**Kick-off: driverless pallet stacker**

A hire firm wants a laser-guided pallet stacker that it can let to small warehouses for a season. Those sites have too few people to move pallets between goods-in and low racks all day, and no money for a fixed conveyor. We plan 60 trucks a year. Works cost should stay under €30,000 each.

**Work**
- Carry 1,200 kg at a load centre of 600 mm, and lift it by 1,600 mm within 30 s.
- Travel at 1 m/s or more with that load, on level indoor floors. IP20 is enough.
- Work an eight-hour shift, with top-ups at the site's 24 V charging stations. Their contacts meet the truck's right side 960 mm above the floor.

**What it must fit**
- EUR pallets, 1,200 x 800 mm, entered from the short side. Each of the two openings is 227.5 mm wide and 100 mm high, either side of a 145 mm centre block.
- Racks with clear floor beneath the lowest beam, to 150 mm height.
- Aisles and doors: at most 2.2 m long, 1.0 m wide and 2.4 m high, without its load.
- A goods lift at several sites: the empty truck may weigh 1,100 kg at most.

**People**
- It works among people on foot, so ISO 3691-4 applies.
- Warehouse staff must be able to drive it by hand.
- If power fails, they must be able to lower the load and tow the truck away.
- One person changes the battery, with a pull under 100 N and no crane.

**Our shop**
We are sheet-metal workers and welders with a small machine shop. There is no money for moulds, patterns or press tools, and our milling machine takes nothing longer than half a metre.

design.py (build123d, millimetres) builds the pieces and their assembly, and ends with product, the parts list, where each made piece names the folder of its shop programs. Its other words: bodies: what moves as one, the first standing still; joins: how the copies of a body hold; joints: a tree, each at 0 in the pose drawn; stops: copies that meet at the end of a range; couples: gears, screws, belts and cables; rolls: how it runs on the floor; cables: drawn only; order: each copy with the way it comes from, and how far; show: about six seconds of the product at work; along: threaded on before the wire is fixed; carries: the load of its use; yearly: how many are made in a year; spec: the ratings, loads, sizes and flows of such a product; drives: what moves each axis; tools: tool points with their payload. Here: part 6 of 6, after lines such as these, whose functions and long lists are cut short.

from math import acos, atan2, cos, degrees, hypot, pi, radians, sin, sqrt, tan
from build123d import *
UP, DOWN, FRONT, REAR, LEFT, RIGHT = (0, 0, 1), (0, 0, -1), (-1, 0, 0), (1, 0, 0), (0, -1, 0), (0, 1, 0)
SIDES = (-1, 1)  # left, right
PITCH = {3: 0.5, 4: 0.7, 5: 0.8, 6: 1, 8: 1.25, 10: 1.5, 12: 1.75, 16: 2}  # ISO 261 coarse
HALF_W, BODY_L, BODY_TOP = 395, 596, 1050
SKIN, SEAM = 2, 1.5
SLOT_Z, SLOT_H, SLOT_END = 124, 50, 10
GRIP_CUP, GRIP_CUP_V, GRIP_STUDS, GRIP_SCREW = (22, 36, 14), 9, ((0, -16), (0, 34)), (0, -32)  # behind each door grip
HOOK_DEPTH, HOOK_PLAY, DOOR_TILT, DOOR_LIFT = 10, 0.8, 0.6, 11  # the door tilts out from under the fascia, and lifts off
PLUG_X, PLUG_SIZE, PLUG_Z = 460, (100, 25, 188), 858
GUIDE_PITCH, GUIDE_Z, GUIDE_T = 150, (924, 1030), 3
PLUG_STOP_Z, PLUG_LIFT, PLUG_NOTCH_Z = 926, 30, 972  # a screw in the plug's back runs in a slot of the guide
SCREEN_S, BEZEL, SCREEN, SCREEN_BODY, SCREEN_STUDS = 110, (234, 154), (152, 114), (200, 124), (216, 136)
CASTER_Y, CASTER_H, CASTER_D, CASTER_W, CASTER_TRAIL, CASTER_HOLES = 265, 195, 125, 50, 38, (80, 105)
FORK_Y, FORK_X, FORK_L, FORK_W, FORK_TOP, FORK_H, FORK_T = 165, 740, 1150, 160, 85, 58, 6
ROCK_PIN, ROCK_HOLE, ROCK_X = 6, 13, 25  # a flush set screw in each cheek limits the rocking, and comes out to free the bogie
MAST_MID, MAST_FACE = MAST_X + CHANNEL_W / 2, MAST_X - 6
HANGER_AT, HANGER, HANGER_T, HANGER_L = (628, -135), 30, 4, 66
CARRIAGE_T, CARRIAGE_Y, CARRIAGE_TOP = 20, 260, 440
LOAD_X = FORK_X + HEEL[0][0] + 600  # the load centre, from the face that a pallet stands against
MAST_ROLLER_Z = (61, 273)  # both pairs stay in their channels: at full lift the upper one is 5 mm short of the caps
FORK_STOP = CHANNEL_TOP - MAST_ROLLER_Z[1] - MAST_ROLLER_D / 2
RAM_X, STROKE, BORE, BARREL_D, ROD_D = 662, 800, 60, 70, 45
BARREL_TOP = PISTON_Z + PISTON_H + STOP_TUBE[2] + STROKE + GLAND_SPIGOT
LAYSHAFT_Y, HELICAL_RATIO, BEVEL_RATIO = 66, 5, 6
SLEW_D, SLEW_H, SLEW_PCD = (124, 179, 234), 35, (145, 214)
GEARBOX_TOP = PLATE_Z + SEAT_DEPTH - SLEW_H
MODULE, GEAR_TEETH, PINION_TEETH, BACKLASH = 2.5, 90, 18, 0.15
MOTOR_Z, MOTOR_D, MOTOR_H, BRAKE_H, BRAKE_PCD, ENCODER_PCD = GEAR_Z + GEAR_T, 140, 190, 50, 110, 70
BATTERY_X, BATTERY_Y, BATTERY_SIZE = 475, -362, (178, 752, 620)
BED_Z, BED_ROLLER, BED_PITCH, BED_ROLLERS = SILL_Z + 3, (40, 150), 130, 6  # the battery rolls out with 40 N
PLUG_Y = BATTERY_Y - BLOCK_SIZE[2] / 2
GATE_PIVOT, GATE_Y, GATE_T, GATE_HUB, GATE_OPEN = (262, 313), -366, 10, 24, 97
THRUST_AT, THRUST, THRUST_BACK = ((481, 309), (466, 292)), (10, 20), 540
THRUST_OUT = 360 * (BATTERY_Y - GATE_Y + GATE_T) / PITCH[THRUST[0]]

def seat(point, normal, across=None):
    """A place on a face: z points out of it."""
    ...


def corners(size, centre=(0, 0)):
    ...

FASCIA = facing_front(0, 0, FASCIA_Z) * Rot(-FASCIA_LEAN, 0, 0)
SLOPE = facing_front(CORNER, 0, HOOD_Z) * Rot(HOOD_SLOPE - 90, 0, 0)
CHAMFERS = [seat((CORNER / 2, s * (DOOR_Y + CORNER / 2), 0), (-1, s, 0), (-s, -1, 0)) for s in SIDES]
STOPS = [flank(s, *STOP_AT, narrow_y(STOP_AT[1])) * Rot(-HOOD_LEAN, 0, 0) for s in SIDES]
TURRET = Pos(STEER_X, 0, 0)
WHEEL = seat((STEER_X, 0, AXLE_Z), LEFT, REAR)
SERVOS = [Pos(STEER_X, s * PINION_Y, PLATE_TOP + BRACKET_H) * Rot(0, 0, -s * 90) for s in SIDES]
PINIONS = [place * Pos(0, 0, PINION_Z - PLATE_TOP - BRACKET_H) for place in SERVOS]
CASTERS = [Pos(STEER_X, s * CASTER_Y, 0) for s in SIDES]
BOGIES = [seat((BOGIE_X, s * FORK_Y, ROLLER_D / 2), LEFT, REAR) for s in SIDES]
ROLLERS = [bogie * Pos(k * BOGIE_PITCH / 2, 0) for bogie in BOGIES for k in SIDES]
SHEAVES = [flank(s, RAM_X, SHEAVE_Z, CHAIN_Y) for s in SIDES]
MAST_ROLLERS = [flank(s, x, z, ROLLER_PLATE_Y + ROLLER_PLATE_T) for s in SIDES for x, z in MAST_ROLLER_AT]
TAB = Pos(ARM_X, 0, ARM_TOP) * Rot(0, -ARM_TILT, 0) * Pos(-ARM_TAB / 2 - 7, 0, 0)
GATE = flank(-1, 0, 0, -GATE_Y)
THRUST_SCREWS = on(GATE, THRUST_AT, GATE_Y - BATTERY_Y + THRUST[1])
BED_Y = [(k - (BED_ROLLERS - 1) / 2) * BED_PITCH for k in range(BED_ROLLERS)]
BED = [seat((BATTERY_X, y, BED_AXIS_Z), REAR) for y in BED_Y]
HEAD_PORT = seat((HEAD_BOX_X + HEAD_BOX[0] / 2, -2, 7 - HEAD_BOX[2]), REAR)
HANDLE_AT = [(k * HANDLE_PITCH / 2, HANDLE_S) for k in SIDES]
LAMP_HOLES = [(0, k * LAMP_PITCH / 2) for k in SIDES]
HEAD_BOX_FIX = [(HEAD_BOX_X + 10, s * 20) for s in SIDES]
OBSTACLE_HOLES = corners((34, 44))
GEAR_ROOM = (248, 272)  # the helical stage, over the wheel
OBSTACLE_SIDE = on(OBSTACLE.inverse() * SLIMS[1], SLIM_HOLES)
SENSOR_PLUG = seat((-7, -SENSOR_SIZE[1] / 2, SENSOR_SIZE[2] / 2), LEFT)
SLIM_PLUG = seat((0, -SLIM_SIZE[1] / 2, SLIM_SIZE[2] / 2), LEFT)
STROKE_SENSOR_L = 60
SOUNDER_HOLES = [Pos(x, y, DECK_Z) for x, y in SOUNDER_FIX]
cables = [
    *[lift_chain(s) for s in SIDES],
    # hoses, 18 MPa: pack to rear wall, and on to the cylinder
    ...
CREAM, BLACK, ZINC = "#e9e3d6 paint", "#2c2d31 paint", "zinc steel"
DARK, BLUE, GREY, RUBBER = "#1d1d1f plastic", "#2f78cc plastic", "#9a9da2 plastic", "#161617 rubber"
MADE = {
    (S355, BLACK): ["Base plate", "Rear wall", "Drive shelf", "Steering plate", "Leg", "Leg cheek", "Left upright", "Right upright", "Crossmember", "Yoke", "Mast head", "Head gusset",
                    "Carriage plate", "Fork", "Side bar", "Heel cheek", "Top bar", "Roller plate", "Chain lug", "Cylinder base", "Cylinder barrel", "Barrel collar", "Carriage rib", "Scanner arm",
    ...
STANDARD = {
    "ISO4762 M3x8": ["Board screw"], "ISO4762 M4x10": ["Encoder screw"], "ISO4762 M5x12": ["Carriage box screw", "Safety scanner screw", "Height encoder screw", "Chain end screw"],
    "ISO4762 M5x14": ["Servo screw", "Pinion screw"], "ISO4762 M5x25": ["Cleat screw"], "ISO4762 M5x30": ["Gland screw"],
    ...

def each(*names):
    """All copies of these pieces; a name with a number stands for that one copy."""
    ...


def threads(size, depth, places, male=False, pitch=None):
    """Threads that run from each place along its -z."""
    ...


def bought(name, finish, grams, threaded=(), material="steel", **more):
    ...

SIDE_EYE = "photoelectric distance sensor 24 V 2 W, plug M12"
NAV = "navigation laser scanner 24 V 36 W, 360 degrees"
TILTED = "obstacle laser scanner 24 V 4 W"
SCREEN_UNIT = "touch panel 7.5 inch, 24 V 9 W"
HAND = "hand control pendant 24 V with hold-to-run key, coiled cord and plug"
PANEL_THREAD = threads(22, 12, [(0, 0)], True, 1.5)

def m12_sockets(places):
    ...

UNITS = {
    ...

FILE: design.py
    "Navigation scanner head": bought(NAV, DARK, 400, material="PC"),
    "Obstacle scanner": bought(TILTED, DARK, 230, threads(5, 7, OBSTACLE_HOLES) + threads(4, 10, OBSTACLE_SIDE), "aluminium"),
    "Obstacle scanner window": bought(TILTED, "#b9853a plastic", 20, material="PC"),
    "Rod aerial": bought("rod aerial 2.4 GHz, stud M6, with 50 ohm coaxial lead", "#d8d8d4 plastic", 40, threads(6, 10, [(0, 0)], True), "ABS"),
    "Puck aerial": bought("puck aerial 5 GHz, stud M6, with 50 ohm coaxial lead", "#c9cacc plastic", 35, threads(6, 12, [(0, 0)], True), "ABS"),
    "Mast sensor": bought(SIDE_EYE, BLUE, 90, m12_sockets([SENSOR_PLUG]), "ABS"),
    "Mast sensor window": bought(SIDE_EYE, DARK, 0.5, material="PC"),
    "Slim sensor": bought("slim photoelectric sensor 24 V 1 W, plug M12", "#24559c plastic", 40, m12_sockets([SLIM_PLUG]), "ABS"),
    "Sensor plug": bought("keyed cable plug M12, A-coded", "#b9a62a plastic", 12, threads(12, 8, [(0, 0, 10)], False, 1), "PA6"),
    "Fork tip sensor": bought("photoelectric sensor M12, 24 V 1 W", "nickel", 25, threads(12, FORK_T, [(0, 0)], True, 1), "brass"),
    "Pallet sensor": bought("photoelectric sensor M12, 24 V 1 W", "nickel", 30, threads(12, CARRIAGE_T - 1, [(0, 0)], True, 1), "brass"),
    "Stroke sensor": bought("photoelectric switch M12 with background suppression, 50 mm range, 24 V", "nickel", 35, threads(12, STROKE_SENSOR_L, [(0, 0)], True, 1), "brass"),
    "Height encoder": bought("two-channel draw-wire encoder 2 m, 24 V, CANopen Safety", DARK, 450, material="aluminium"),
    "Head junction box": bought("sensor junction box 24 V with Ethernet switch", DARK, 200, threads(5, 10, HEAD_BOX_FIX) + m12_sockets([HEAD_PORT]), "aluminium"),
    "Carriage junction box": bought("sensor hub 24 V, four ports, IO-Link", DARK, 120, material="PA6"),
    "Cable chain": bought("cable chain 22 x 19, pitch 26, bend radius 38, 1.8 m, end link with M4 inserts", "#2a2826 plastic", 200, threads(4, 5, [seat((k * (HANGER / 2 - HANGER_T), 0, 0), (k, 0, 0)) for k in SIDES]), "PA6-GF30"),
    "Chain end": bought("end bracket with strain relief for a cable chain 22 x 19", "#2a2826 plastic", 20, material="PA6-GF30"),
    "Reflector": bought("red reflector 103 x 40", "#b3202a plastic", 25, material="acrylic"),
    "Amber lamp": bought("amber LED marker lamp 24 V 2 W, M4 inserts", "#e8741e plastic", 40, threads(4, 7, [seat((*p, 0), DOWN) for p in LAMP_HOLES]), "PC"),
    "Sounder": bought("warning sounder 24 V 5 W with bracket", DARK, 250, threads(5, 13, SOUNDER_HOLES), "ABS"),
    "Hood handle": bought("bow handle, 112 mm centres, M6 inserts", DARK, 60, threads(6, 14, [seat((u, 0, 0), DOWN) for u, _ in HANDLE_AT]), "PA6-GF30"),
    "Hood lock": bought("panel lock screw M6 x 10, head 23", "blackened steel", 14, threads(6, 10, [(0, 0)], True)),
    "Door grip": bought("recessed door grip 28 x 82, two studs M4", DARK, 16, threads(4, 8, GRIP_STUDS, True), "PA6"),
    "Stop button": bought("emergency stop button 22 mm, two break contacts, 24 V", "#b81c18 plastic", 60, PANEL_THREAD, "PA6"),
    "Stop disc": bought("yellow backing disc 54 for a stop button", "#ecd23a plastic", 3, material="PVC"),
    "Key switch": bought("key switch 22 mm, off, automatic, manual, 24 V", "nickel", 60, PANEL_THREAD, "zinc"),
    "Reset button": bought("lit push button 22 mm, 24 V", "#b9c8e0 plastic", 30, PANEL_THREAD, "PA6"),
    "Pendant socket": bought("keyed panel socket 22 mm, 8 poles", DARK, 30, PANEL_THREAD, "PA6"),
    "Panel nut": bought("panel nut M22 x 1.5", DARK, 3, threads(22, 6, [(0, 0, 6)], False, 1.5), "PA6"),
    "Display": bought(SCREEN_UNIT, "#a9a496 paint", 950, threads(4, 10, corners(SCREEN_STUDS), True), "aluminium"),
    "Display glass": bought(SCREEN_UNIT, "#2a2a2c plastic", 90, material="glass"),
    "Pendant": bought(HAND, DARK, 450, material="ABS"),
    "Pendant ring": bought(HAND, "steel", 20),
    "Pendant keypad": bought(HAND, "#84868a plastic", 15, material="ABS"),
    "Pendant cord": bought(HAND, RUBBER, 120, material="TPU"),
    "Pendant plug": bought(HAND, DARK, 25, material="PA6"),
}

pieces = {name: {"folder": name.lower().replace(" ", "_"), "material": material, "finish": finish} for (material, finish), names in MADE.items() for name in names}
pieces.update({name: {"bought": size} for size, names in STANDARD.items() for name in names})
pieces.update(UNITS)
for name in ("Skirt screw", "Side rail screw", "Thrust screw", "Thrust nut", "Hatch screw", "Guide screw", "Fascia screw", "Pivot screw", "Plug screw", "Socket screw", "Sensor plate screw", "Reflector screw",
             "Arm screw", "Levelling screw"):
    pieces[name]["finish"] = ZINC
for name in ("Strap screw", "Mast cap screw", "Lead clamp screw"):
    pieces[name]["finish"] = "blackened steel"

HANDS = (("left", 1, -1), ("right", 2, 1))  # name, copy, side


def numbered(name, *numbers):
    return [f"{name}-{n}" for n in numbers]


bodies = {
    "frame": ["Base plate-1"],
    "turret": each("Gearbox case", "Slewing inner ring", "Turret screw", "Ring gear", "Gear screw", "Traction stator", "Motor screw", "Brake magnet", "Brake lever", "Brake screw", "Motor encoder", "Encoder screw"),
    "drive wheel": each("Gearbox output", "Wheel centre", "Drive tyre", "Wheel bolt"),
    "layshaft": each("Gearbox layshaft"),
    "rotor": each("Gearbox input", "Traction rotor", "Brake disc"),
    "steering pinion": ["Servo shaft-1", "Pinion-1", "Pinion key-1", "Pinion cap-1", "Pinion screw-1"],
    "encoder pinion": ["Encoder shaft-1", "Pinion-2", "Pinion key-2", "Pinion cap-2", "Pinion screw-2"],
    "ram": each("Piston", "Piston seal", "Guide band", "Bonded seal", "Piston screw", "Piston rod", "Stop tube", "Crosshead", "Crosshead screw", "Sheave axle", "Sheave spacer", "Sheave bearing inner", "Axle cap", "Axle screw",
                "Chain keeper", "Keeper screw"),
    "carriage": each("Carriage plate", "Fork", "Side bar", "Lead conduit", "Carriage rib", "Heel cheek", "Top bar", "Roller plate", "Chain lug", "Wire finger", "Mast roller stub", "Mast roller washer", "Mast roller shim", "Mast roller cover",
                     "Carriage junction box", "Carriage box screw", "Fork tip sensor", "Pallet sensor", "Chain end", "Chain end screw", "Carriage clip", "Carriage clip screw")
    + [copy for name in ("Chain anchor", "Anchor lock nut", "Anchor nut") for copy in numbered(name, 3, 4)],
    "gate": each("Battery gate"),
    **{f"thrust screw {n}": [f"Thrust screw-{n}", f"Thrust nut-{n}"] for n in (1, 2)},
    "battery": each("Battery", "Contact block", "Block screw", "Contact socket", "Socket screw"),
    "plug": each("Battery plug", "Plug handle", "Plug screw", "Plug stop screw"),
    **{f"bed roller {k + 1}": [roller] for k, roller in enumerate(each("Bed roller"))},
}


def hinge(name, parent, place, axis=None, **more):
    """A hinge that moves the body of the same name, about z of the place."""
    return {"name": name, "type": "hinge", "on": parent, "moves": name, "at": list(place.position), "axis": axis or list(Plane(place).z_dir), **more}


joints = [
    hinge("steering", "frame", TURRET * Pos(0, 0, GEARBOX_TOP + SLEW_H / 2), moves="turret", range=[-100, 100]),
    hinge("traction", "turret", WHEEL, RIGHT, moves="drive wheel"),
    {"name": "ram", "type": "slide", "on": "frame", "moves": "ram", "at": [RAM_X, 0, BARREL_TOP], "axis": UP, "range": [0, STROKE]},
    {"name": "forks", "type": "slide", "on": "frame", "moves": "carriage", "at": [MAST_MID, 0, (MAST_ROLLER_Z[0] + MAST_ROLLER_Z[-1]) / 2], "axis": UP, "range": [0, FORK_STOP]},
    hinge("layshaft", "turret", TURRET * Pos(0, LAYSHAFT_Y, GEAR_ROOM[0])),
    hinge("rotor", "turret", TURRET * Pos(0, 0, MOTOR_Z)),
    hinge("steering pinion", "frame", SERVOS[0]),
    hinge("encoder pinion", "frame", SERVOS[1]),
    hinge("gate", "frame", GATE * Pos(*GATE_PIVOT), range=[0, GATE_OPEN], after={f"thrust screw {n}": THRUST_BACK for n in (1, 2)}),
    *[hinge(f"thrust screw {n}", "gate", place, type="screw", pitch=PITCH[THRUST[0]], range=[0, THRUST_OUT], comes_out=True, holds_by=[f"Thrust nut-{n}", "Battery gate-1"]) for n, place in enumerate(THRUST_SCREWS, 1)],
    {"name": "plug", "type": "slide", "on": "frame", "moves": "plug", "at": [PLUG_X, PLUG_Y, sum(GUIDE_Z) / 2], "axis": UP, "range": [0, PLUG_LIFT], "holds_by": ["Guide pad-1", "Battery plug-1"]},
    {"name": "battery", "type": "slide", "on": "frame", "moves": "battery", "at": [BATTERY_X, 0, BED_Z], "axis": LEFT, "range": [0, 2 * HALF_W], "comes_out": True, "lifts_off": True,
     "after": {"gate": GATE_OPEN, "plug": PLUG_LIFT}, "holds_by": ["Thrust screw-1", "Battery-1"]},
    *[hinge(f"bed roller {k + 1}", "frame", place) for k, place in enumerate(BED)],
]
couples = [
    {"follows": "layshaft", "drive": "traction", "ratio": BEVEL_RATIO, "between": ["Gearbox layshaft-1", "Gearbox output-1"], "unit": True},
    {"follows": "rotor", "drive": "layshaft", "ratio": -HELICAL_RATIO, "between": ["Gearbox input-1", "Gearbox layshaft-1"], "unit": True},
    {"follows": "steering pinion", "drive": "steering", "ratio": -GEAR_TEETH / PINION_TEETH, "between": ["Pinion-1", "Ring gear-1"]},
    {"follows": "encoder pinion", "drive": "steering", "ratio": -GEAR_TEETH / PINION_TEETH, "between": ["Pinion-2", "Ring gear-1"]},
    {"follows": "forks", "drive": "ram", "ratio": 2, "cable": True},
]
ROCKING = round(degrees((ROCK_HOLE - ROCK_PIN) / 2 / ROCK_X))
stops = [{"joint": "ram", "at": 0, "between": ["Piston-1", "Cylinder base-1"]}, {"joint": "ram", "at": STROKE, "between": ["Stop tube-1", "Rod gland-1"]},
         {"joint": "forks", "at": 0, "between": ["Carriage plate-1", "Leg-1"]}, {"joint": "forks", "at": FORK_STOP, "between": ["Mast roller-2", "Mast cap-1"]},
         {"joint": "gate", "at": 0, "between": ["Battery gate-1", "Rear wall-1"]}, {"joint": "gate", "at": GATE_OPEN, "between": ["Battery gate-1", "Gate stop-1"]},
         {"joint": "plug", "at": 0, "between": ["Battery plug-1", "Contact socket-1"]}, {"joint": "plug", "at": PLUG_LIFT, "between": ["Plug stop screw-1", "Plug guide-1"]},
         {"joint": "battery", "at": 0, "between": ["Battery-1", "Right wall-1"]}]
wheels = [["traction", "Drive tyre-1"]]
for hand, n, s in HANDS:
    bodies[f"{hand} caster"] = [f"Caster fork-{n}"]
    bodies[f"{hand} caster wheel"] = [f"Caster wheel-{n}"]
    bodies[f"{hand} bogie"] = numbered("Rocker", 2 * n - 1, 2 * n) + numbered("Roller axle", 2 * n - 1, 2 * n) + [copy for name in ("Roller bearing inner", "Axle washer", "Axle lock screw") for copy in numbered(name, *range(4 * n - 3, 4 * n + 1))]
    bodies[f"{hand} sheave"] = [f"Sheave-{n}", f"Sheave circlip-{n}"] + numbered("Sheave bearing outer", 2 * n - 1, 2 * n)
    joints += [hinge(f"{hand} caster", "frame", CASTERS[n - 1] * Pos(0, 0, CASTER_H - 15)),
               hinge(f"{hand} caster wheel", f"{hand} caster", CASTERS[n - 1] * Pos(CASTER_TRAIL, 0, CASTER_D / 2), RIGHT),
               hinge(f"{hand} bogie", "frame", BOGIES[n - 1], RIGHT, range=[-ROCKING, ROCKING]),
               hinge(f"{hand} sheave", "ram", SHEAVES[n - 1], RIGHT)]
    stops += [{"joint": f"{hand} bogie", "at": k * ROCKING, "between": [f"Rocker-{2 * n}", f"Rocking pin-{2 * n}"]} for k in SIDES]
    wheels.append([f"{hand} caster wheel", f"Caster wheel-{n}"])
    for k, roller in ((2 * n - 1, "front roller"), (2 * n, "rear roller")):
        bodies[f"{hand} {roller}"] = [f"Roller hub-{k}", f"Roller tyre-{k}"] + numbered("Roller bearing outer", 2 * k - 1, 2 * k)
        joints.append(hinge(f"{hand} {roller}", f"{hand} bogie", ROLLERS[k - 1], RIGHT))
        wheels.append([f"{hand} {roller}", f"Roller tyre-{k}"])
    for k, level in enumerate(("lower", "upper"), 2 * n - 1):
        name = f"{hand} {level} mast roller"
        bodies[name] = [f"Mast roller-{k}"]
        joints.append(hinge(name, "carriage", MAST_ROLLERS[k - 1] * Pos(0, 0, 20), RIGHT))
        couples.append({"follows": name, "drive": "forks", "between": [f"Mast roller-{k}", f"{hand.title()} upright-1"], "friction": True})


def joined(how, name, *others):
    """Joins a piece to each of the others: copy to copy where both have several."""
    pairs = []
    for other in others:
        few, many = sorted((each(name), each(other)), key=len)
        pairs += [[few[k * len(few) // len(many)], copy, how] for k, copy in enumerate(many)]
    return pairs


joins = (  # all welds are MAG fillets, but for TIG on the 2 mm sheet and the conduits
    joined("weld", "Base plate", "Leg", "Bulkhead", "Rear wall", "Shelf web", "Kerb", "Towing eye")
    + joined("weld", "Leg", "Leg cheek", "Rear wall")
    + joined("weld", "Bulkhead", "Shelf web", "Caster shelf", "Drive shelf", "Battery tray", "Left wall", "Right wall", "Deck")
    + joined("weld", "Shelf web", "Caster shelf") + joined("weld", "Plate bearer", "Drive shelf", "Bulkhead", "Shelf web")
    + joined("weld", "Rear wall", "Battery tray", "Left wall", "Right wall", "Deck")
    + joined("weld", "Deck", "Left wall", "Right wall", "Front frame", "Back panel", "Lock bracket")
    + joined("weld", "Drive shelf", "Front frame") + joined("weld", "Battery tray", "Bed rail") + joined("weld", "Bulkhead", "Front guide") + joined("weld", "Rear wall", "Rear guide")
    + joined("weld", "Left wall", "Hatch strap-1", "Gate stop") + joined("weld", "Right wall", "Hatch strap-2")
    + joined("weld", "Cover strap", "Strap packer") + joined("weld", "Door", "Door hook") + joined("weld", "Left cover", "Cover tab-1") + joined("weld", "Right cover", "Cover tab-2")
    + joined("weld", "Left upright", "Crossmember", "Mast head") + joined("weld", "Right upright", "Crossmember", "Mast head")
    + joined("weld", "Yoke", "Crossmember-2") + joined("weld", "Mast head", "Head gusset", "Chain hanger")
    + joined("weld", "Carriage plate", "Fork", "Side bar", "Carriage rib", "Heel cheek", "Top bar", "Roller plate", "Chain lug", "Wire finger")
    + joined("weld", "Fork", "Side bar", "Heel cheek", "Carriage rib") + joined("weld", "Top bar", "Heel cheek", "Carriage rib")
    + joined("weld", "Side bar-2", "Lead conduit-1") + joined("weld", "Side bar-3", "Lead conduit-2") + joined("weld", "Roller plate", "Mast roller stub")
    + joined("weld", "Cylinder barrel", "Cylinder base", "Barrel collar")
    + joined("weld", "Hood", "Hood step", "Hood tongue")
    + joined("glue", "Deck", "Hood gasket") + joined("clamp", "Front rail", "Front edge") + joined("clamp", "Side rail", "Side edge") + joined("clamp", "Corner clamp", "Corner edge")
    + joined("glue", "Strip end plug", "Side edge", "Contact strip")
    + joined("press", "Roller hub", "Roller bearing outer") + joined("press", "Roller axle", "Roller bearing inner")
    + joined("press", "Sheave", "Sheave bearing outer") + joined("press", "Rod gland", "Rod wiper")
    + joined("press", "Piston", "Piston seal")  # stretched over the piston into its groove
    + joined("snap", "Piston", "Guide band") + joined("snap", "Rod gland", "Guide ring") + joined("press", "Steering plate", "Bracket dowel", "Plate pin") + joined("press", "Plate bearer", "Plate pin") + joined("glue", "Display", "Display glass")
    + joined("press", "Traction rotor", "Gearbox input", "Brake disc")  # both slide on splines
    + joined("press", "Control plate", "Board standoff", "Control plate nut") + joined("press", "Front frame", "Door nut") + joined("press", "Lock bracket", "Lock nut")
    + joined("press", "Scanner cradle", "Cradle nut") + joined("glue", "Plug guide", "Guide pad") + joined("glue", "Left wall", "Wall pad")
    + joined("press", "Harness socket", "Harness plug")  # sprung contacts, and a latch that is left out
    + joined("press", "Pendant socket", "Pendant plug")  # a keyed plug with a bayonet ring
    + joined("snap", "DIN rail", "Safety controller", "Fuse terminals", "Control relay")
    + joined("snap", "Bulkhead", "Bulkhead grommet") + joined("snap", "Back panel", "Lead slot edging")
    + joined("rests", "Bed rail-1", "Bed axle") + joined("rests", "Bed rail-2", "Bed axle") + joined("rests", "Stop tube", "Piston") + joined("rests", "Pendant", "Pendant holder")
)


def put(way, travel, *names, **more):
    """One step; way is a direction, or a list of moves."""
    how = {"path": way} if isinstance(way, list) else {"from": list(way), "travel": travel} if way else {}
    return {"put": [copy for name in names for copy in ([name] if name[0] == "@" else each(name))], **how, **more}


def lifted_in(height, *names):
    """Comes in through the door, and down."""
    return put([[0, 0, height], [-400, 0, 0]], 0, *names)


def group(name, first, *steps):
    return {"group": name, "steps": [put(None, 0, *([first] if isinstance(first, str) else first)), *steps]}


def out_of(place, sign=1):
    return tuple(Plane(place).z_dir * sign)


def both_sides(travel, name, inward=False):
    """The left half of the copies from the left, the others from the right."""
    copies, sign = each(name), -1 if inward else 1
    return [put((0, -sign, 0), travel, *copies[:len(copies) // 2]), put((0, sign, 0), travel, *copies[len(copies) // 2:])]


def bogie_steps(n):
    steps = []
    for k in (2 * n - 1, 2 * n):
        steps.append(group(f"roller {k}", (f"Roller hub-{k}", f"Roller tyre-{k}"), put(LEFT, 100, f"Roller axle-{k}"),
                           *[put(way, 40, f"Roller bearing inner-{j}", f"Roller bearing outer-{j}") for way, j in ((LEFT, 2 * k - 1), (RIGHT, 2 * k))],
                           put(LEFT, 15, f"Axle washer-{2 * k - 1}"), put(RIGHT, 15, f"Axle washer-{2 * k}")))
    return steps + [group(f"bogie {n}", f"Rocker-{2 * n}", put(LEFT, 30, f"@roller {2 * n - 1}"), put(LEFT, 30, f"@roller {2 * n}"), put(LEFT, 20, f"Rocker-{2 * n - 1}"),
                          put(FRONT, 15, *numbered("Axle lock screw", 4 * n - 3, 4 * n - 1)), put(REAR, 15, *numbered("Axle lock screw", 4 * n - 2, 4 * n))),
                    put(UP, 90, f"@bogie {n}"), put((0, 2 * n - 3, 0), 130, f"Bogie pin-{n}"), put(DOWN, 15, *numbered("Pin screw", 2 * n - 1, 2 * n)),
                    put(LEFT, 25, f"Rocking pin-{2 * n - 1}"), put(RIGHT, 25, f"Rocking pin-{2 * n}")]


def pinion_steps(n, case, shaft):
    return [group(f"pinion unit {n}", (case, shaft), put(DOWN, 60, f"Gear bracket-{n}"), put(DOWN, 25, *numbered("Servo screw", *range(4 * n - 3, 4 * n + 1))),
                  put(out_of(PINIONS[n - 1] * Rot(0, 90, 0)), 10, f"Pinion key-{n}"), put(DOWN, 40, f"Pinion-{n}"), put(DOWN, 10, f"Pinion cap-{n}"), put(DOWN, 20, f"Pinion screw-{n}")),
            lifted_in(60, *numbered("Bracket dowel", 2 * n - 1, 2 * n)), lifted_in(45, f"@pinion unit {n}"), lifted_in(300, *numbered("Bracket screw", 2 * n - 1, 2 * n))]


def sheave_steps(n, way):
    return [group(f"sheave {n}", f"Sheave-{n}", *[put(way, 40, f"Sheave bearing inner-{k}", f"Sheave bearing outer-{k}") for k in (2 * n - 1, 2 * n)], put(way, 15, f"Sheave circlip-{n}")),
            put(way, 50, f"Sheave spacer-{n}"), put(way, 50, f"@sheave {n}"), put(way, 15, f"Axle cap-{n}"), put(way, 25, f"Axle screw-{n}")]


def anchor_steps(*numbers):
    return [step for n in numbers for step in (group(f"anchor {n}", f"Chain anchor-{n}", put(DOWN, 60, f"Anchor lock nut-{n}")), put(UP, 60, f"@anchor {n}"), put(DOWN, 30, f"Anchor nut-{n}"))]


def sensor_steps(n, way):
    pair = (2 * n - 1, 2 * n)
    return [put(way, 20, f"Sensor plate-{n}"), put(way, 20, *numbered("Sensor plate screw", *range(4 * n - 3, 4 * n + 1))), put(way, 20, f"Mast sensor-{n}", f"Mast sensor window-{n}"),
            put(way, 35, *numbered("Mast sensor screw", *pair)), put(DOWN, 15, f"Sensor plug-{n}")]


ON_FASCIA, BEHIND_FASCIA, ON_SLOPE, UNDER_SLOPE = out_of(FASCIA), out_of(FASCIA, -1), out_of(SLOPE), out_of(SLOPE, -1)

order = [
    # the chassis is welded, drilled and coated
    put(None, 0, "Base plate"), put(UP, 80, "Leg"), put(LEFT, 20, "Leg cheek-1", "Leg cheek-3"), put(RIGHT, 20, "Leg cheek-2", "Leg cheek-4"),
    put(UP, 50, "Rear wall"), put(UP, 50, "Bulkhead"), put(UP, 50, "Shelf web"), put(FRONT, 300, "Caster shelf"), put(UP, 30, "Plate bearer"), put(UP, 30, "Drive shelf"), put(UP, 40, "Kerb"), put(UP, 40, "Towing eye"),
    group("tray", "Battery tray", put(DOWN, 20, "Bed rail")), put(LEFT, 820, "@tray"), put(LEFT, 820, "Front guide", "Rear guide"),
    group("left side", "Left wall", put(RIGHT, 20, "Hatch strap-1"), put(RIGHT, 20, "Gate stop")), put(LEFT, 50, "@left side"),
    group("right side", "Right wall", put(LEFT, 20, "Hatch strap-2")), put(RIGHT, 50, "@right side"),
    put(UP, 30, "Deck"), group("door frame", "Front frame", put(REAR, 10, "Door nut")), put(FRONT, 150, "@door frame"), put(UP, 30, "Back panel"),
    group("lock", "Lock bracket", put(UNDER_SLOPE, 6, "Lock nut")), put(UP, 30, "@lock"),
    put(FRONT, 20, "Bulkhead grommet"), put([[25, 0, 0], [0, 0, -200], [0, -540, 0]], 0, "Feed gland"), put(REAR, 25, "Lead slot edging"),
    *[put([[0, 0, 60], [0, -y - HALF_W - 40, 0]], 0, f"Bed axle-{n}", f"Bed roller-{n}") for n, y in enumerate(BED_Y, 1)],
    # running gear
    *bogie_steps(1), *bogie_steps(2),
    *[put(DOWN, 200, f"Caster plate-{n}", f"Caster fork-{n}", f"Caster wheel-{n}") for n in (1, 2)], put(DOWN, 25, "Caster screw"),
    # drive and steering
    lifted_in(40, "Plate shim"), lifted_in(35, "Steering plate"), lifted_in(50, "Plate bolt"), lifted_in(60, "Plate pin"),
    group("drive", ("Gearbox case", "Gearbox output", "Gearbox layshaft", "Gearbox input"), put(LEFT, 100, "Wheel centre", "Drive tyre"), put(LEFT, 30, "Wheel bolt"),
          put(UP, 90, "Slewing inner ring", "Slewing outer ring"), put(UP, 90, "Turret screw")),
    put(DOWN, 380, "@drive"), lifted_in(80, "Slewing screw"), lifted_in(30, "Ring gear"), put(UP, 40, "Gear screw"),
    lifted_in(70, "Traction stator", "Traction rotor"), lifted_in(260, "Motor screw"),
    lifted_in(90, "Brake magnet", "Brake disc", "Brake lever"), put(UP, 65, "Brake screw"), put(UP, 40, "Motor encoder"), put(UP, 15, "Encoder screw"),
    *pinion_steps(1, "Steering servo", "Servo shaft"), *pinion_steps(2, "Steering encoder", "Encoder shaft"),
    # mast and carriage
    group("mast", "Left upright", put(FRONT, 40, "Crossmember"), put(REAR, 40, "Right upright"), put(DOWN, 40, "Yoke"), put(FRONT, 100, "Mast head"), put(UP, 30, "Head gusset"), put(DOWN, 30, "Chain hanger"),
          *anchor_steps(1, 2)),
    put(REAR, 200, "@mast"), put(REAR, 45, "Mast bolt"), put(REAR, 100, "Height encoder"), put(REAR, 100, "Height encoder screw"),
    put(REAR, 130, "Wall elbow"), put(REAR, 130, "Hose clip", "Lead clip"), put(REAR, 130, "Clip screw"), put(FRONT, 20, "Lead clamp"), put(FRONT, 25, "Lead clamp screw"),
    *[group(f"inner bar {n}", f"Side bar-{n + 1}", put(UP, 10, f"Lead conduit-{n}")) for n in (1, 2)],
    *[group(f"fork {n}", f"Fork-{n}", put(DOWN, 50, f"Side bar-{3 * n - 2}"), put(DOWN, 60, f"@inner bar {n}")) for n in (1, 2)],
    group("carriage", "Carriage plate", put(REAR, 40, "@fork 1"), put(REAR, 40, "@fork 2"), put(REAR, 60, "Heel cheek"), put(UP, 70, "Carriage rib"), put(UP, 60, "Top bar"), put(FRONT, 40, "Roller plate"), put(FRONT, 110, "Chain lug"), put(FRONT, 20, "Wire finger"),
          *both_sides(30, "Mast roller stub"), *both_sides(30, "Mast roller"), *both_sides(10, "Mast roller washer"), *both_sides(10, "Mast roller shim"), *both_sides(25, "Mast roller cover"),
          *anchor_steps(3, 4), put(FRONT, 20, "Fork tip sensor"), put(FRONT, 30, "Pallet sensor"), put(FRONT, 30, "Carriage junction box"), put(FRONT, 20, "Carriage box screw"),
          put(FRONT, 30, "Chain end"), put(FRONT, 20, "Chain end screw"), put(FRONT, 20, "Carriage clip"), put(FRONT, 20, "Carriage clip screw")),
    put(UP, 1950, "@carriage"), put(UP, 10, "Mast cap"), put(UP, 25, "Mast cap screw"), put(LEFT, 20, "Foot guard"), put(LEFT, 20, "Guard screw"),
    # cylinder, sheaves, chains and pump
    group("plunger", "Piston rod", put(DOWN, 20, "Piston"), put(DOWN, 30, "Bonded seal"), put(DOWN, 45, "Piston screw"), put(DOWN, 40, "Piston seal"), put(DOWN, 30, "Guide band"), put(UP, 960, "Stop tube")),
    group("gland", "Rod gland", put(DOWN, 30, "Guide ring"), put(UP, 15, "Rod wiper"), put(RIGHT, 10, "Breather")),
    group("cylinder", "Cylinder barrel", put(DOWN, 20, "Cylinder base"), put(UP, 30, "Barrel collar"), put(UP, 940, "@plunger"), put(UP, 90, "@gland"), put(UP, 40, "Gland screw")),
    put(UP, 1900, "@cylinder"), put(DOWN, 50, "Cylinder screw"), put([[0, 60, 0], [0, 0, 1900]], 0, "Burst valve"), put([[0, 16, 0], [0, 0, 1900]], 0, "Hose elbow-2"),
    put(UP, 30, "Crosshead"), put(REAR, 20, "Crosshead screw"), put(LEFT, 160, "Sheave axle"), *sheave_steps(1, LEFT), *sheave_steps(2, RIGHT), put(UP, 15, "Chain keeper"), put(UP, 20, "Keeper screw"),
    put(UP, 430, "Pump drive"), put([[-60, 0, 0], [0, 0, 430]], 0, *numbered("Power unit screw", 15, 16, 17, 18)),
    group("pack", ("Power pack", "Lowering knob"), put(LEFT, 20, "Hose elbow-1", "Pressure sensor")), put(UP, 720, "@pack"), put(FRONT, 25, "Pack screw"),
    # sensors on the mast
    group("navigation", ("Navigation scanner foot", "Navigation scanner housing", "Navigation scanner head"), put(DOWN, 20, "Levelling plate"), put(DOWN, 25, "Navigation screw"), put(UP, 15, "Rod aerial")),
    group("obstacle", ("Obstacle scanner", "Obstacle scanner window"), put(LEFT, 20, "Slim sensor-2"), put(LEFT, 30, "Head sensor screw"), put(out_of(TAB, -1), 15, "Sensor plug-5")),
    group("arm", "Scanner arm", put(DOWN, 40, "Head junction box"), put(UP, 20, "Head box screw"), put(UP, 30, "Levelling post"), put(UP, 30, "@navigation"), put(DOWN, 45, "Levelling screw"),
          put(out_of(TAB, -1), 30, "@obstacle"), put(out_of(TAB), 15, "Obstacle screw")),
    put(REAR, 80, "Stroke sensor"), put(FRONT, 25, "Stroke sensor nut-1"), put(REAR, 15, "Stroke sensor nut-2"), put(UP, 60, "@arm"), put(UP, 25, "Arm screw"), put(UP, 20, "Puck aerial"),
    put(UP, 20, "Radio"), put(UP, 15, "Radio screw"), put(FRONT, 15, "Coax plug", "Network plug-2"),
    put(DOWN, 30, "Cable chain"), put(FRONT, 15, "Cable chain screw-1"), put(REAR, 15, "Cable chain screw-2"), put(UP, 20, "Elbow connector"),
    put(LEFT, 20, "Slim sensor-1"), put(LEFT, 25, "Hanger sensor screw"), put(DOWN, 15, "Sensor plug-4"), put(REAR, 15, "Sensor plug-6"),
    *sensor_steps(1, LEFT), *sensor_steps(2, LEFT), *sensor_steps(3, RIGHT), put(LEFT, 20, "Reflector"), put(LEFT, 25, "Reflector screw"),
    # electrics
    put(UP, 330, "Traction drive", "Steering drive", "Main contactor", "Main fuse", "Charging contactor"), put([[-90, 0, 0], [0, 0, 320]], 0, *each("Power unit screw")[:14]),
    put(UP, 130, "Core cleat"), put([[-30, 0, 0], [0, 0, 130]], 0, "Cleat screw"),
    put(UP, 20, "Deck junction box"), put(UP, 15, "Deck box screw"), put(REAR, 15, *each("Sensor plug")[6:12], "Network plug-1"), put(UP, 15, *each("Sensor plug")[12:]),
    put(FRONT, 110, "Slot liner"), put(FRONT, 15, "Liner screw"),
    group("cradle", "Scanner cradle", put(DOWN, 10, "Cradle nut")), group("eye", "Safety scanner", put(UP, 20, "@cradle"), put(UP, 20, "Safety scanner screw")), put(FRONT, 100, "@eye"), put(UP, 30, "Cradle screw"),
    group("panel", "Control plate", put(REAR, 15, "Board standoff", "Control plate nut"), put(FRONT, 20, "Output board"), put(FRONT, 12, "Board screw"), put(FRONT, 20, "DIN rail"), put(FRONT, 12, "Rail screw"),
          put(FRONT, 20, "Safety controller", "Fuse terminals", "Control relay"), put(FRONT, 20, "Vehicle computer", "DC converter", "Harness socket"), put(FRONT, 15, "Control unit screw", "Harness screw")),
    lifted_in(11, "@panel"), put(UP, 25, "Control plate screw"), put(FRONT, 100, "Harness plug"), put(DOWN, 20, "Sounder"), put(UP, 15, "Sounder screw"), put(RIGHT, 20, "Charging contacts"), put(RIGHT, 20, "Charging screw"),
    # battery
    put([[0, 15, 0], [0, 0, -160], [0, -80, 0]], 0, "Wall pad"), group("guide", "Plug guide", put(LEFT, 30, "Guide pad")), put([[0, 10, 0], [0, 0, -160], [0, -80, 0]], 0, "@guide"), put(LEFT, 20, "Guide screw"), put([[0, 15, 0], [0, 0, -160], [0, -80, 0]], 0, "Guide nut"),
    group("battery", "Battery", put(LEFT, 20, "Contact block"), put(LEFT, 30, "Block screw"), put(UP, 50, "Contact socket"), put(LEFT, 15, "Socket screw")), put(LEFT, 800, "@battery"),
    put([[0, 0, 80], [400, 0, 0]], 0, "Battery gate"), put(FRONT, 200, "Gate spacer"), put(RIGHT, 15, "Gate spring"), put(RIGHT, 27, "Gate pivot"), put(LEFT, 20, "Pivot screw"),
    put(LEFT, 30, "Thrust screw"), put(LEFT, 20, "Thrust nut"),
    group("plug", ("Battery plug", "Plug handle"), put(LEFT, 15, "Plug screw")), put(UP, 200, "@plug"), put([[0, 25, 0], [90, 0, 0], [0, 0, -40], [0, -100, 0]], 0, "Plug stop screw"),
    # covers
    *[step for n, way in ((1, LEFT), (2, RIGHT)) for step in (group(f"strap {n}", f"Cover strap-{n}", put(way, 10, f"Strap packer-{n}")), put([[0, -way[1] * 5, 0], [-250, 0, 0]], 0, f"@strap {n}"), put(way, 5, f"Strap washer-{n + 2}"), put(way, 15, f"Strap screw-{n + 2}"))],
    *[step for n, name, way in ((1, "Left cover", LEFT), (2, "Right cover", RIGHT)) for step in (
        group(f"cover {n}", name, put((0, -way[1], 0), 20, f"Cover tab-{n}")), put(way, 120, f"@cover {n}"), put(way, 5, f"Strap washer-{n}"), put(way, 15, f"Strap screw-{n}"))],
    put(UP, 15, "Tab screw"), put(FRONT, 20, "Valance"),
    *both_sides(15, "Hatch"), *both_sides(15, "Hatch screw"),
    put(FRONT, 30, "Front rail"), put(FRONT, 15, *numbered("Skirt screw", 1, 2, 3)), *both_sides(30, "Side rail"), put(LEFT, 15, "Skirt screw-4"), put(RIGHT, 15, "Skirt screw-5"), *both_sides(15, "Side rail screw"),
    *[step for n, place in zip((1, 2), CHAMFERS) for step in (put(out_of(place), 15, f"Corner clamp-{n}"), put(out_of(place), 15, *numbered("Skirt screw", 4 + 2 * n, 5 + 2 * n)))],
    put(FRONT, 650, "Front edge", "Corner edge", "Side edge", "Contact strip", "Strip end plug"),
    group("fascia", "Fascia", put(ON_FASCIA, 50, "Display", "Display glass"), put(BEHIND_FASCIA, 15, "Display nut"), put(ON_FASCIA, 45, "Key switch", "Reset button", "Pendant socket"),
          put(BEHIND_FASCIA, 40, *numbered("Panel nut", 1, 2, 3)), put(ON_FASCIA, 20, "Pendant holder"), put(BEHIND_FASCIA, 20, "Holder screw")),
    put(ON_FASCIA, 60, "@fascia"), put(ON_FASCIA, 15, "Fascia screw"), put(UP, 20, "Hood gasket"),
    group("door", "Door", put(REAR, 20, "Door hook"), put(FRONT, 20, "Door grip"), put(REAR, 15, "Grip nut")),
    put([[0, 0, DOOR_LIFT], [-40, 0, 0]], 0, "@door", turn={"at": [SKIN, 0, SLOT_Z + SLOT_H], "axis": LEFT, "angle": DOOR_TILT}), put(FRONT, 15, "Door screw"),
    group("hood", "Hood", put(REAR, 30, "Hood step"), put(DOWN, 20, "Hood tongue"), put(ON_SLOPE, 20, "Hood handle", "Amber lamp"), put(UNDER_SLOPE, 15, "Handle screw", "Lamp screw"),
          *[step for n, place in zip((1, 2), STOPS) for step in (put(out_of(place), 10, f"Stop disc-{n}"), put(out_of(place), 45, f"Stop button-{n}"), put(out_of(place, -1), 45, f"Panel nut-{n + 3}"))]),
    put([[-14, 0, -1], [0, 0, 200]], 0, "@hood"), put(ON_SLOPE, 15, "Hood lock"),
    put(tuple(Plane(FASCIA).y_dir), 100, "Pendant", "Pendant ring", "Pendant keypad"), put(ON_FASCIA, 70, "Pendant cord", "Pendant plug"),
]

product = {
    "name": "Laser-guided pallet stacker, 1200 kg",
    "yearly": 60,
    "pieces": pieces,
    "bodies": bodies,
    "joins": joins,
    "joints": joints,
    "couples": couples,
    "stops": stops,
    "drives": [
        # 4.8 N m x 30 x 0.9 at 3000 rpm: 1.2 m/s
        {"joint": "traction", "by": ["Traction stator-1", "Traction rotor-1"], "rated": 130, "peak": 300, "speed": 600, "brake": True},
        # the gearbox's 30 N m x 5; 2000 rpm of the servo's 3000
        {"joint": "steering", "by": ["Steering servo-1", "Servo shaft-1"], "rated": 150, "peak": 240, "speed": 60, "brake": False},
        # bore 60: the relief valve starts to open at 11.5 MPa, and passes all at 12; the rated load takes 9.1, and 10.2 with friction; 6.75 L/min; the check valve stands as the brake
        {"joint": "ram", "by": ["Cylinder barrel-1", "Piston rod-1"], "rated": 32000, "peak": 33900, "speed": 40, "brake": True},
    ],
    "tools": [{"on": "Fork-1", "at": [LOAD_X, 0, FORK_TOP], "payload_kg": 1200}],  # the load centre, midway between the two forks
    "rolls": {"along": REAR, "wheels": wheels, "driven_by": "traction"},
    "carries": [{"on": each("Fork"), "newtons": 11800}],
    "cables": cables,
    "order": order,
    "show": [{"move": {"traction": 240}, "seconds": 1.2}, {"move": {"ram": STROKE}, "seconds": 2}, {"move": {"ram": 100}, "seconds": 1.4},
             {"move": {"traction": 0}, "seconds": 1}, {"move": {"steering": 90}, "seconds": 0.8}, {"move": {"steering": 0, "ram": 0}, "seconds": 0.8}],
    "spec": {"size": [1932, 874, 2151], "grams": 910000,
             "volts": 24, "watts": 4000, "ip": 20, "run_hours": 8,
             "work": [{"drive": "ram", "by": "fluid", "out": "forks", "travel": 2 * STROKE, "newtons": 11800, "rated": 32000}],
             "loads": [{"on": fork, "newtons": 5900, "way": DOWN, "at": [LOAD_X, s * FORK_Y, FORK_TOP]} for fork, s in zip(each("Fork"), SIDES)] + [{"in": "Cylinder barrel-1", "bar": 160}]},
}
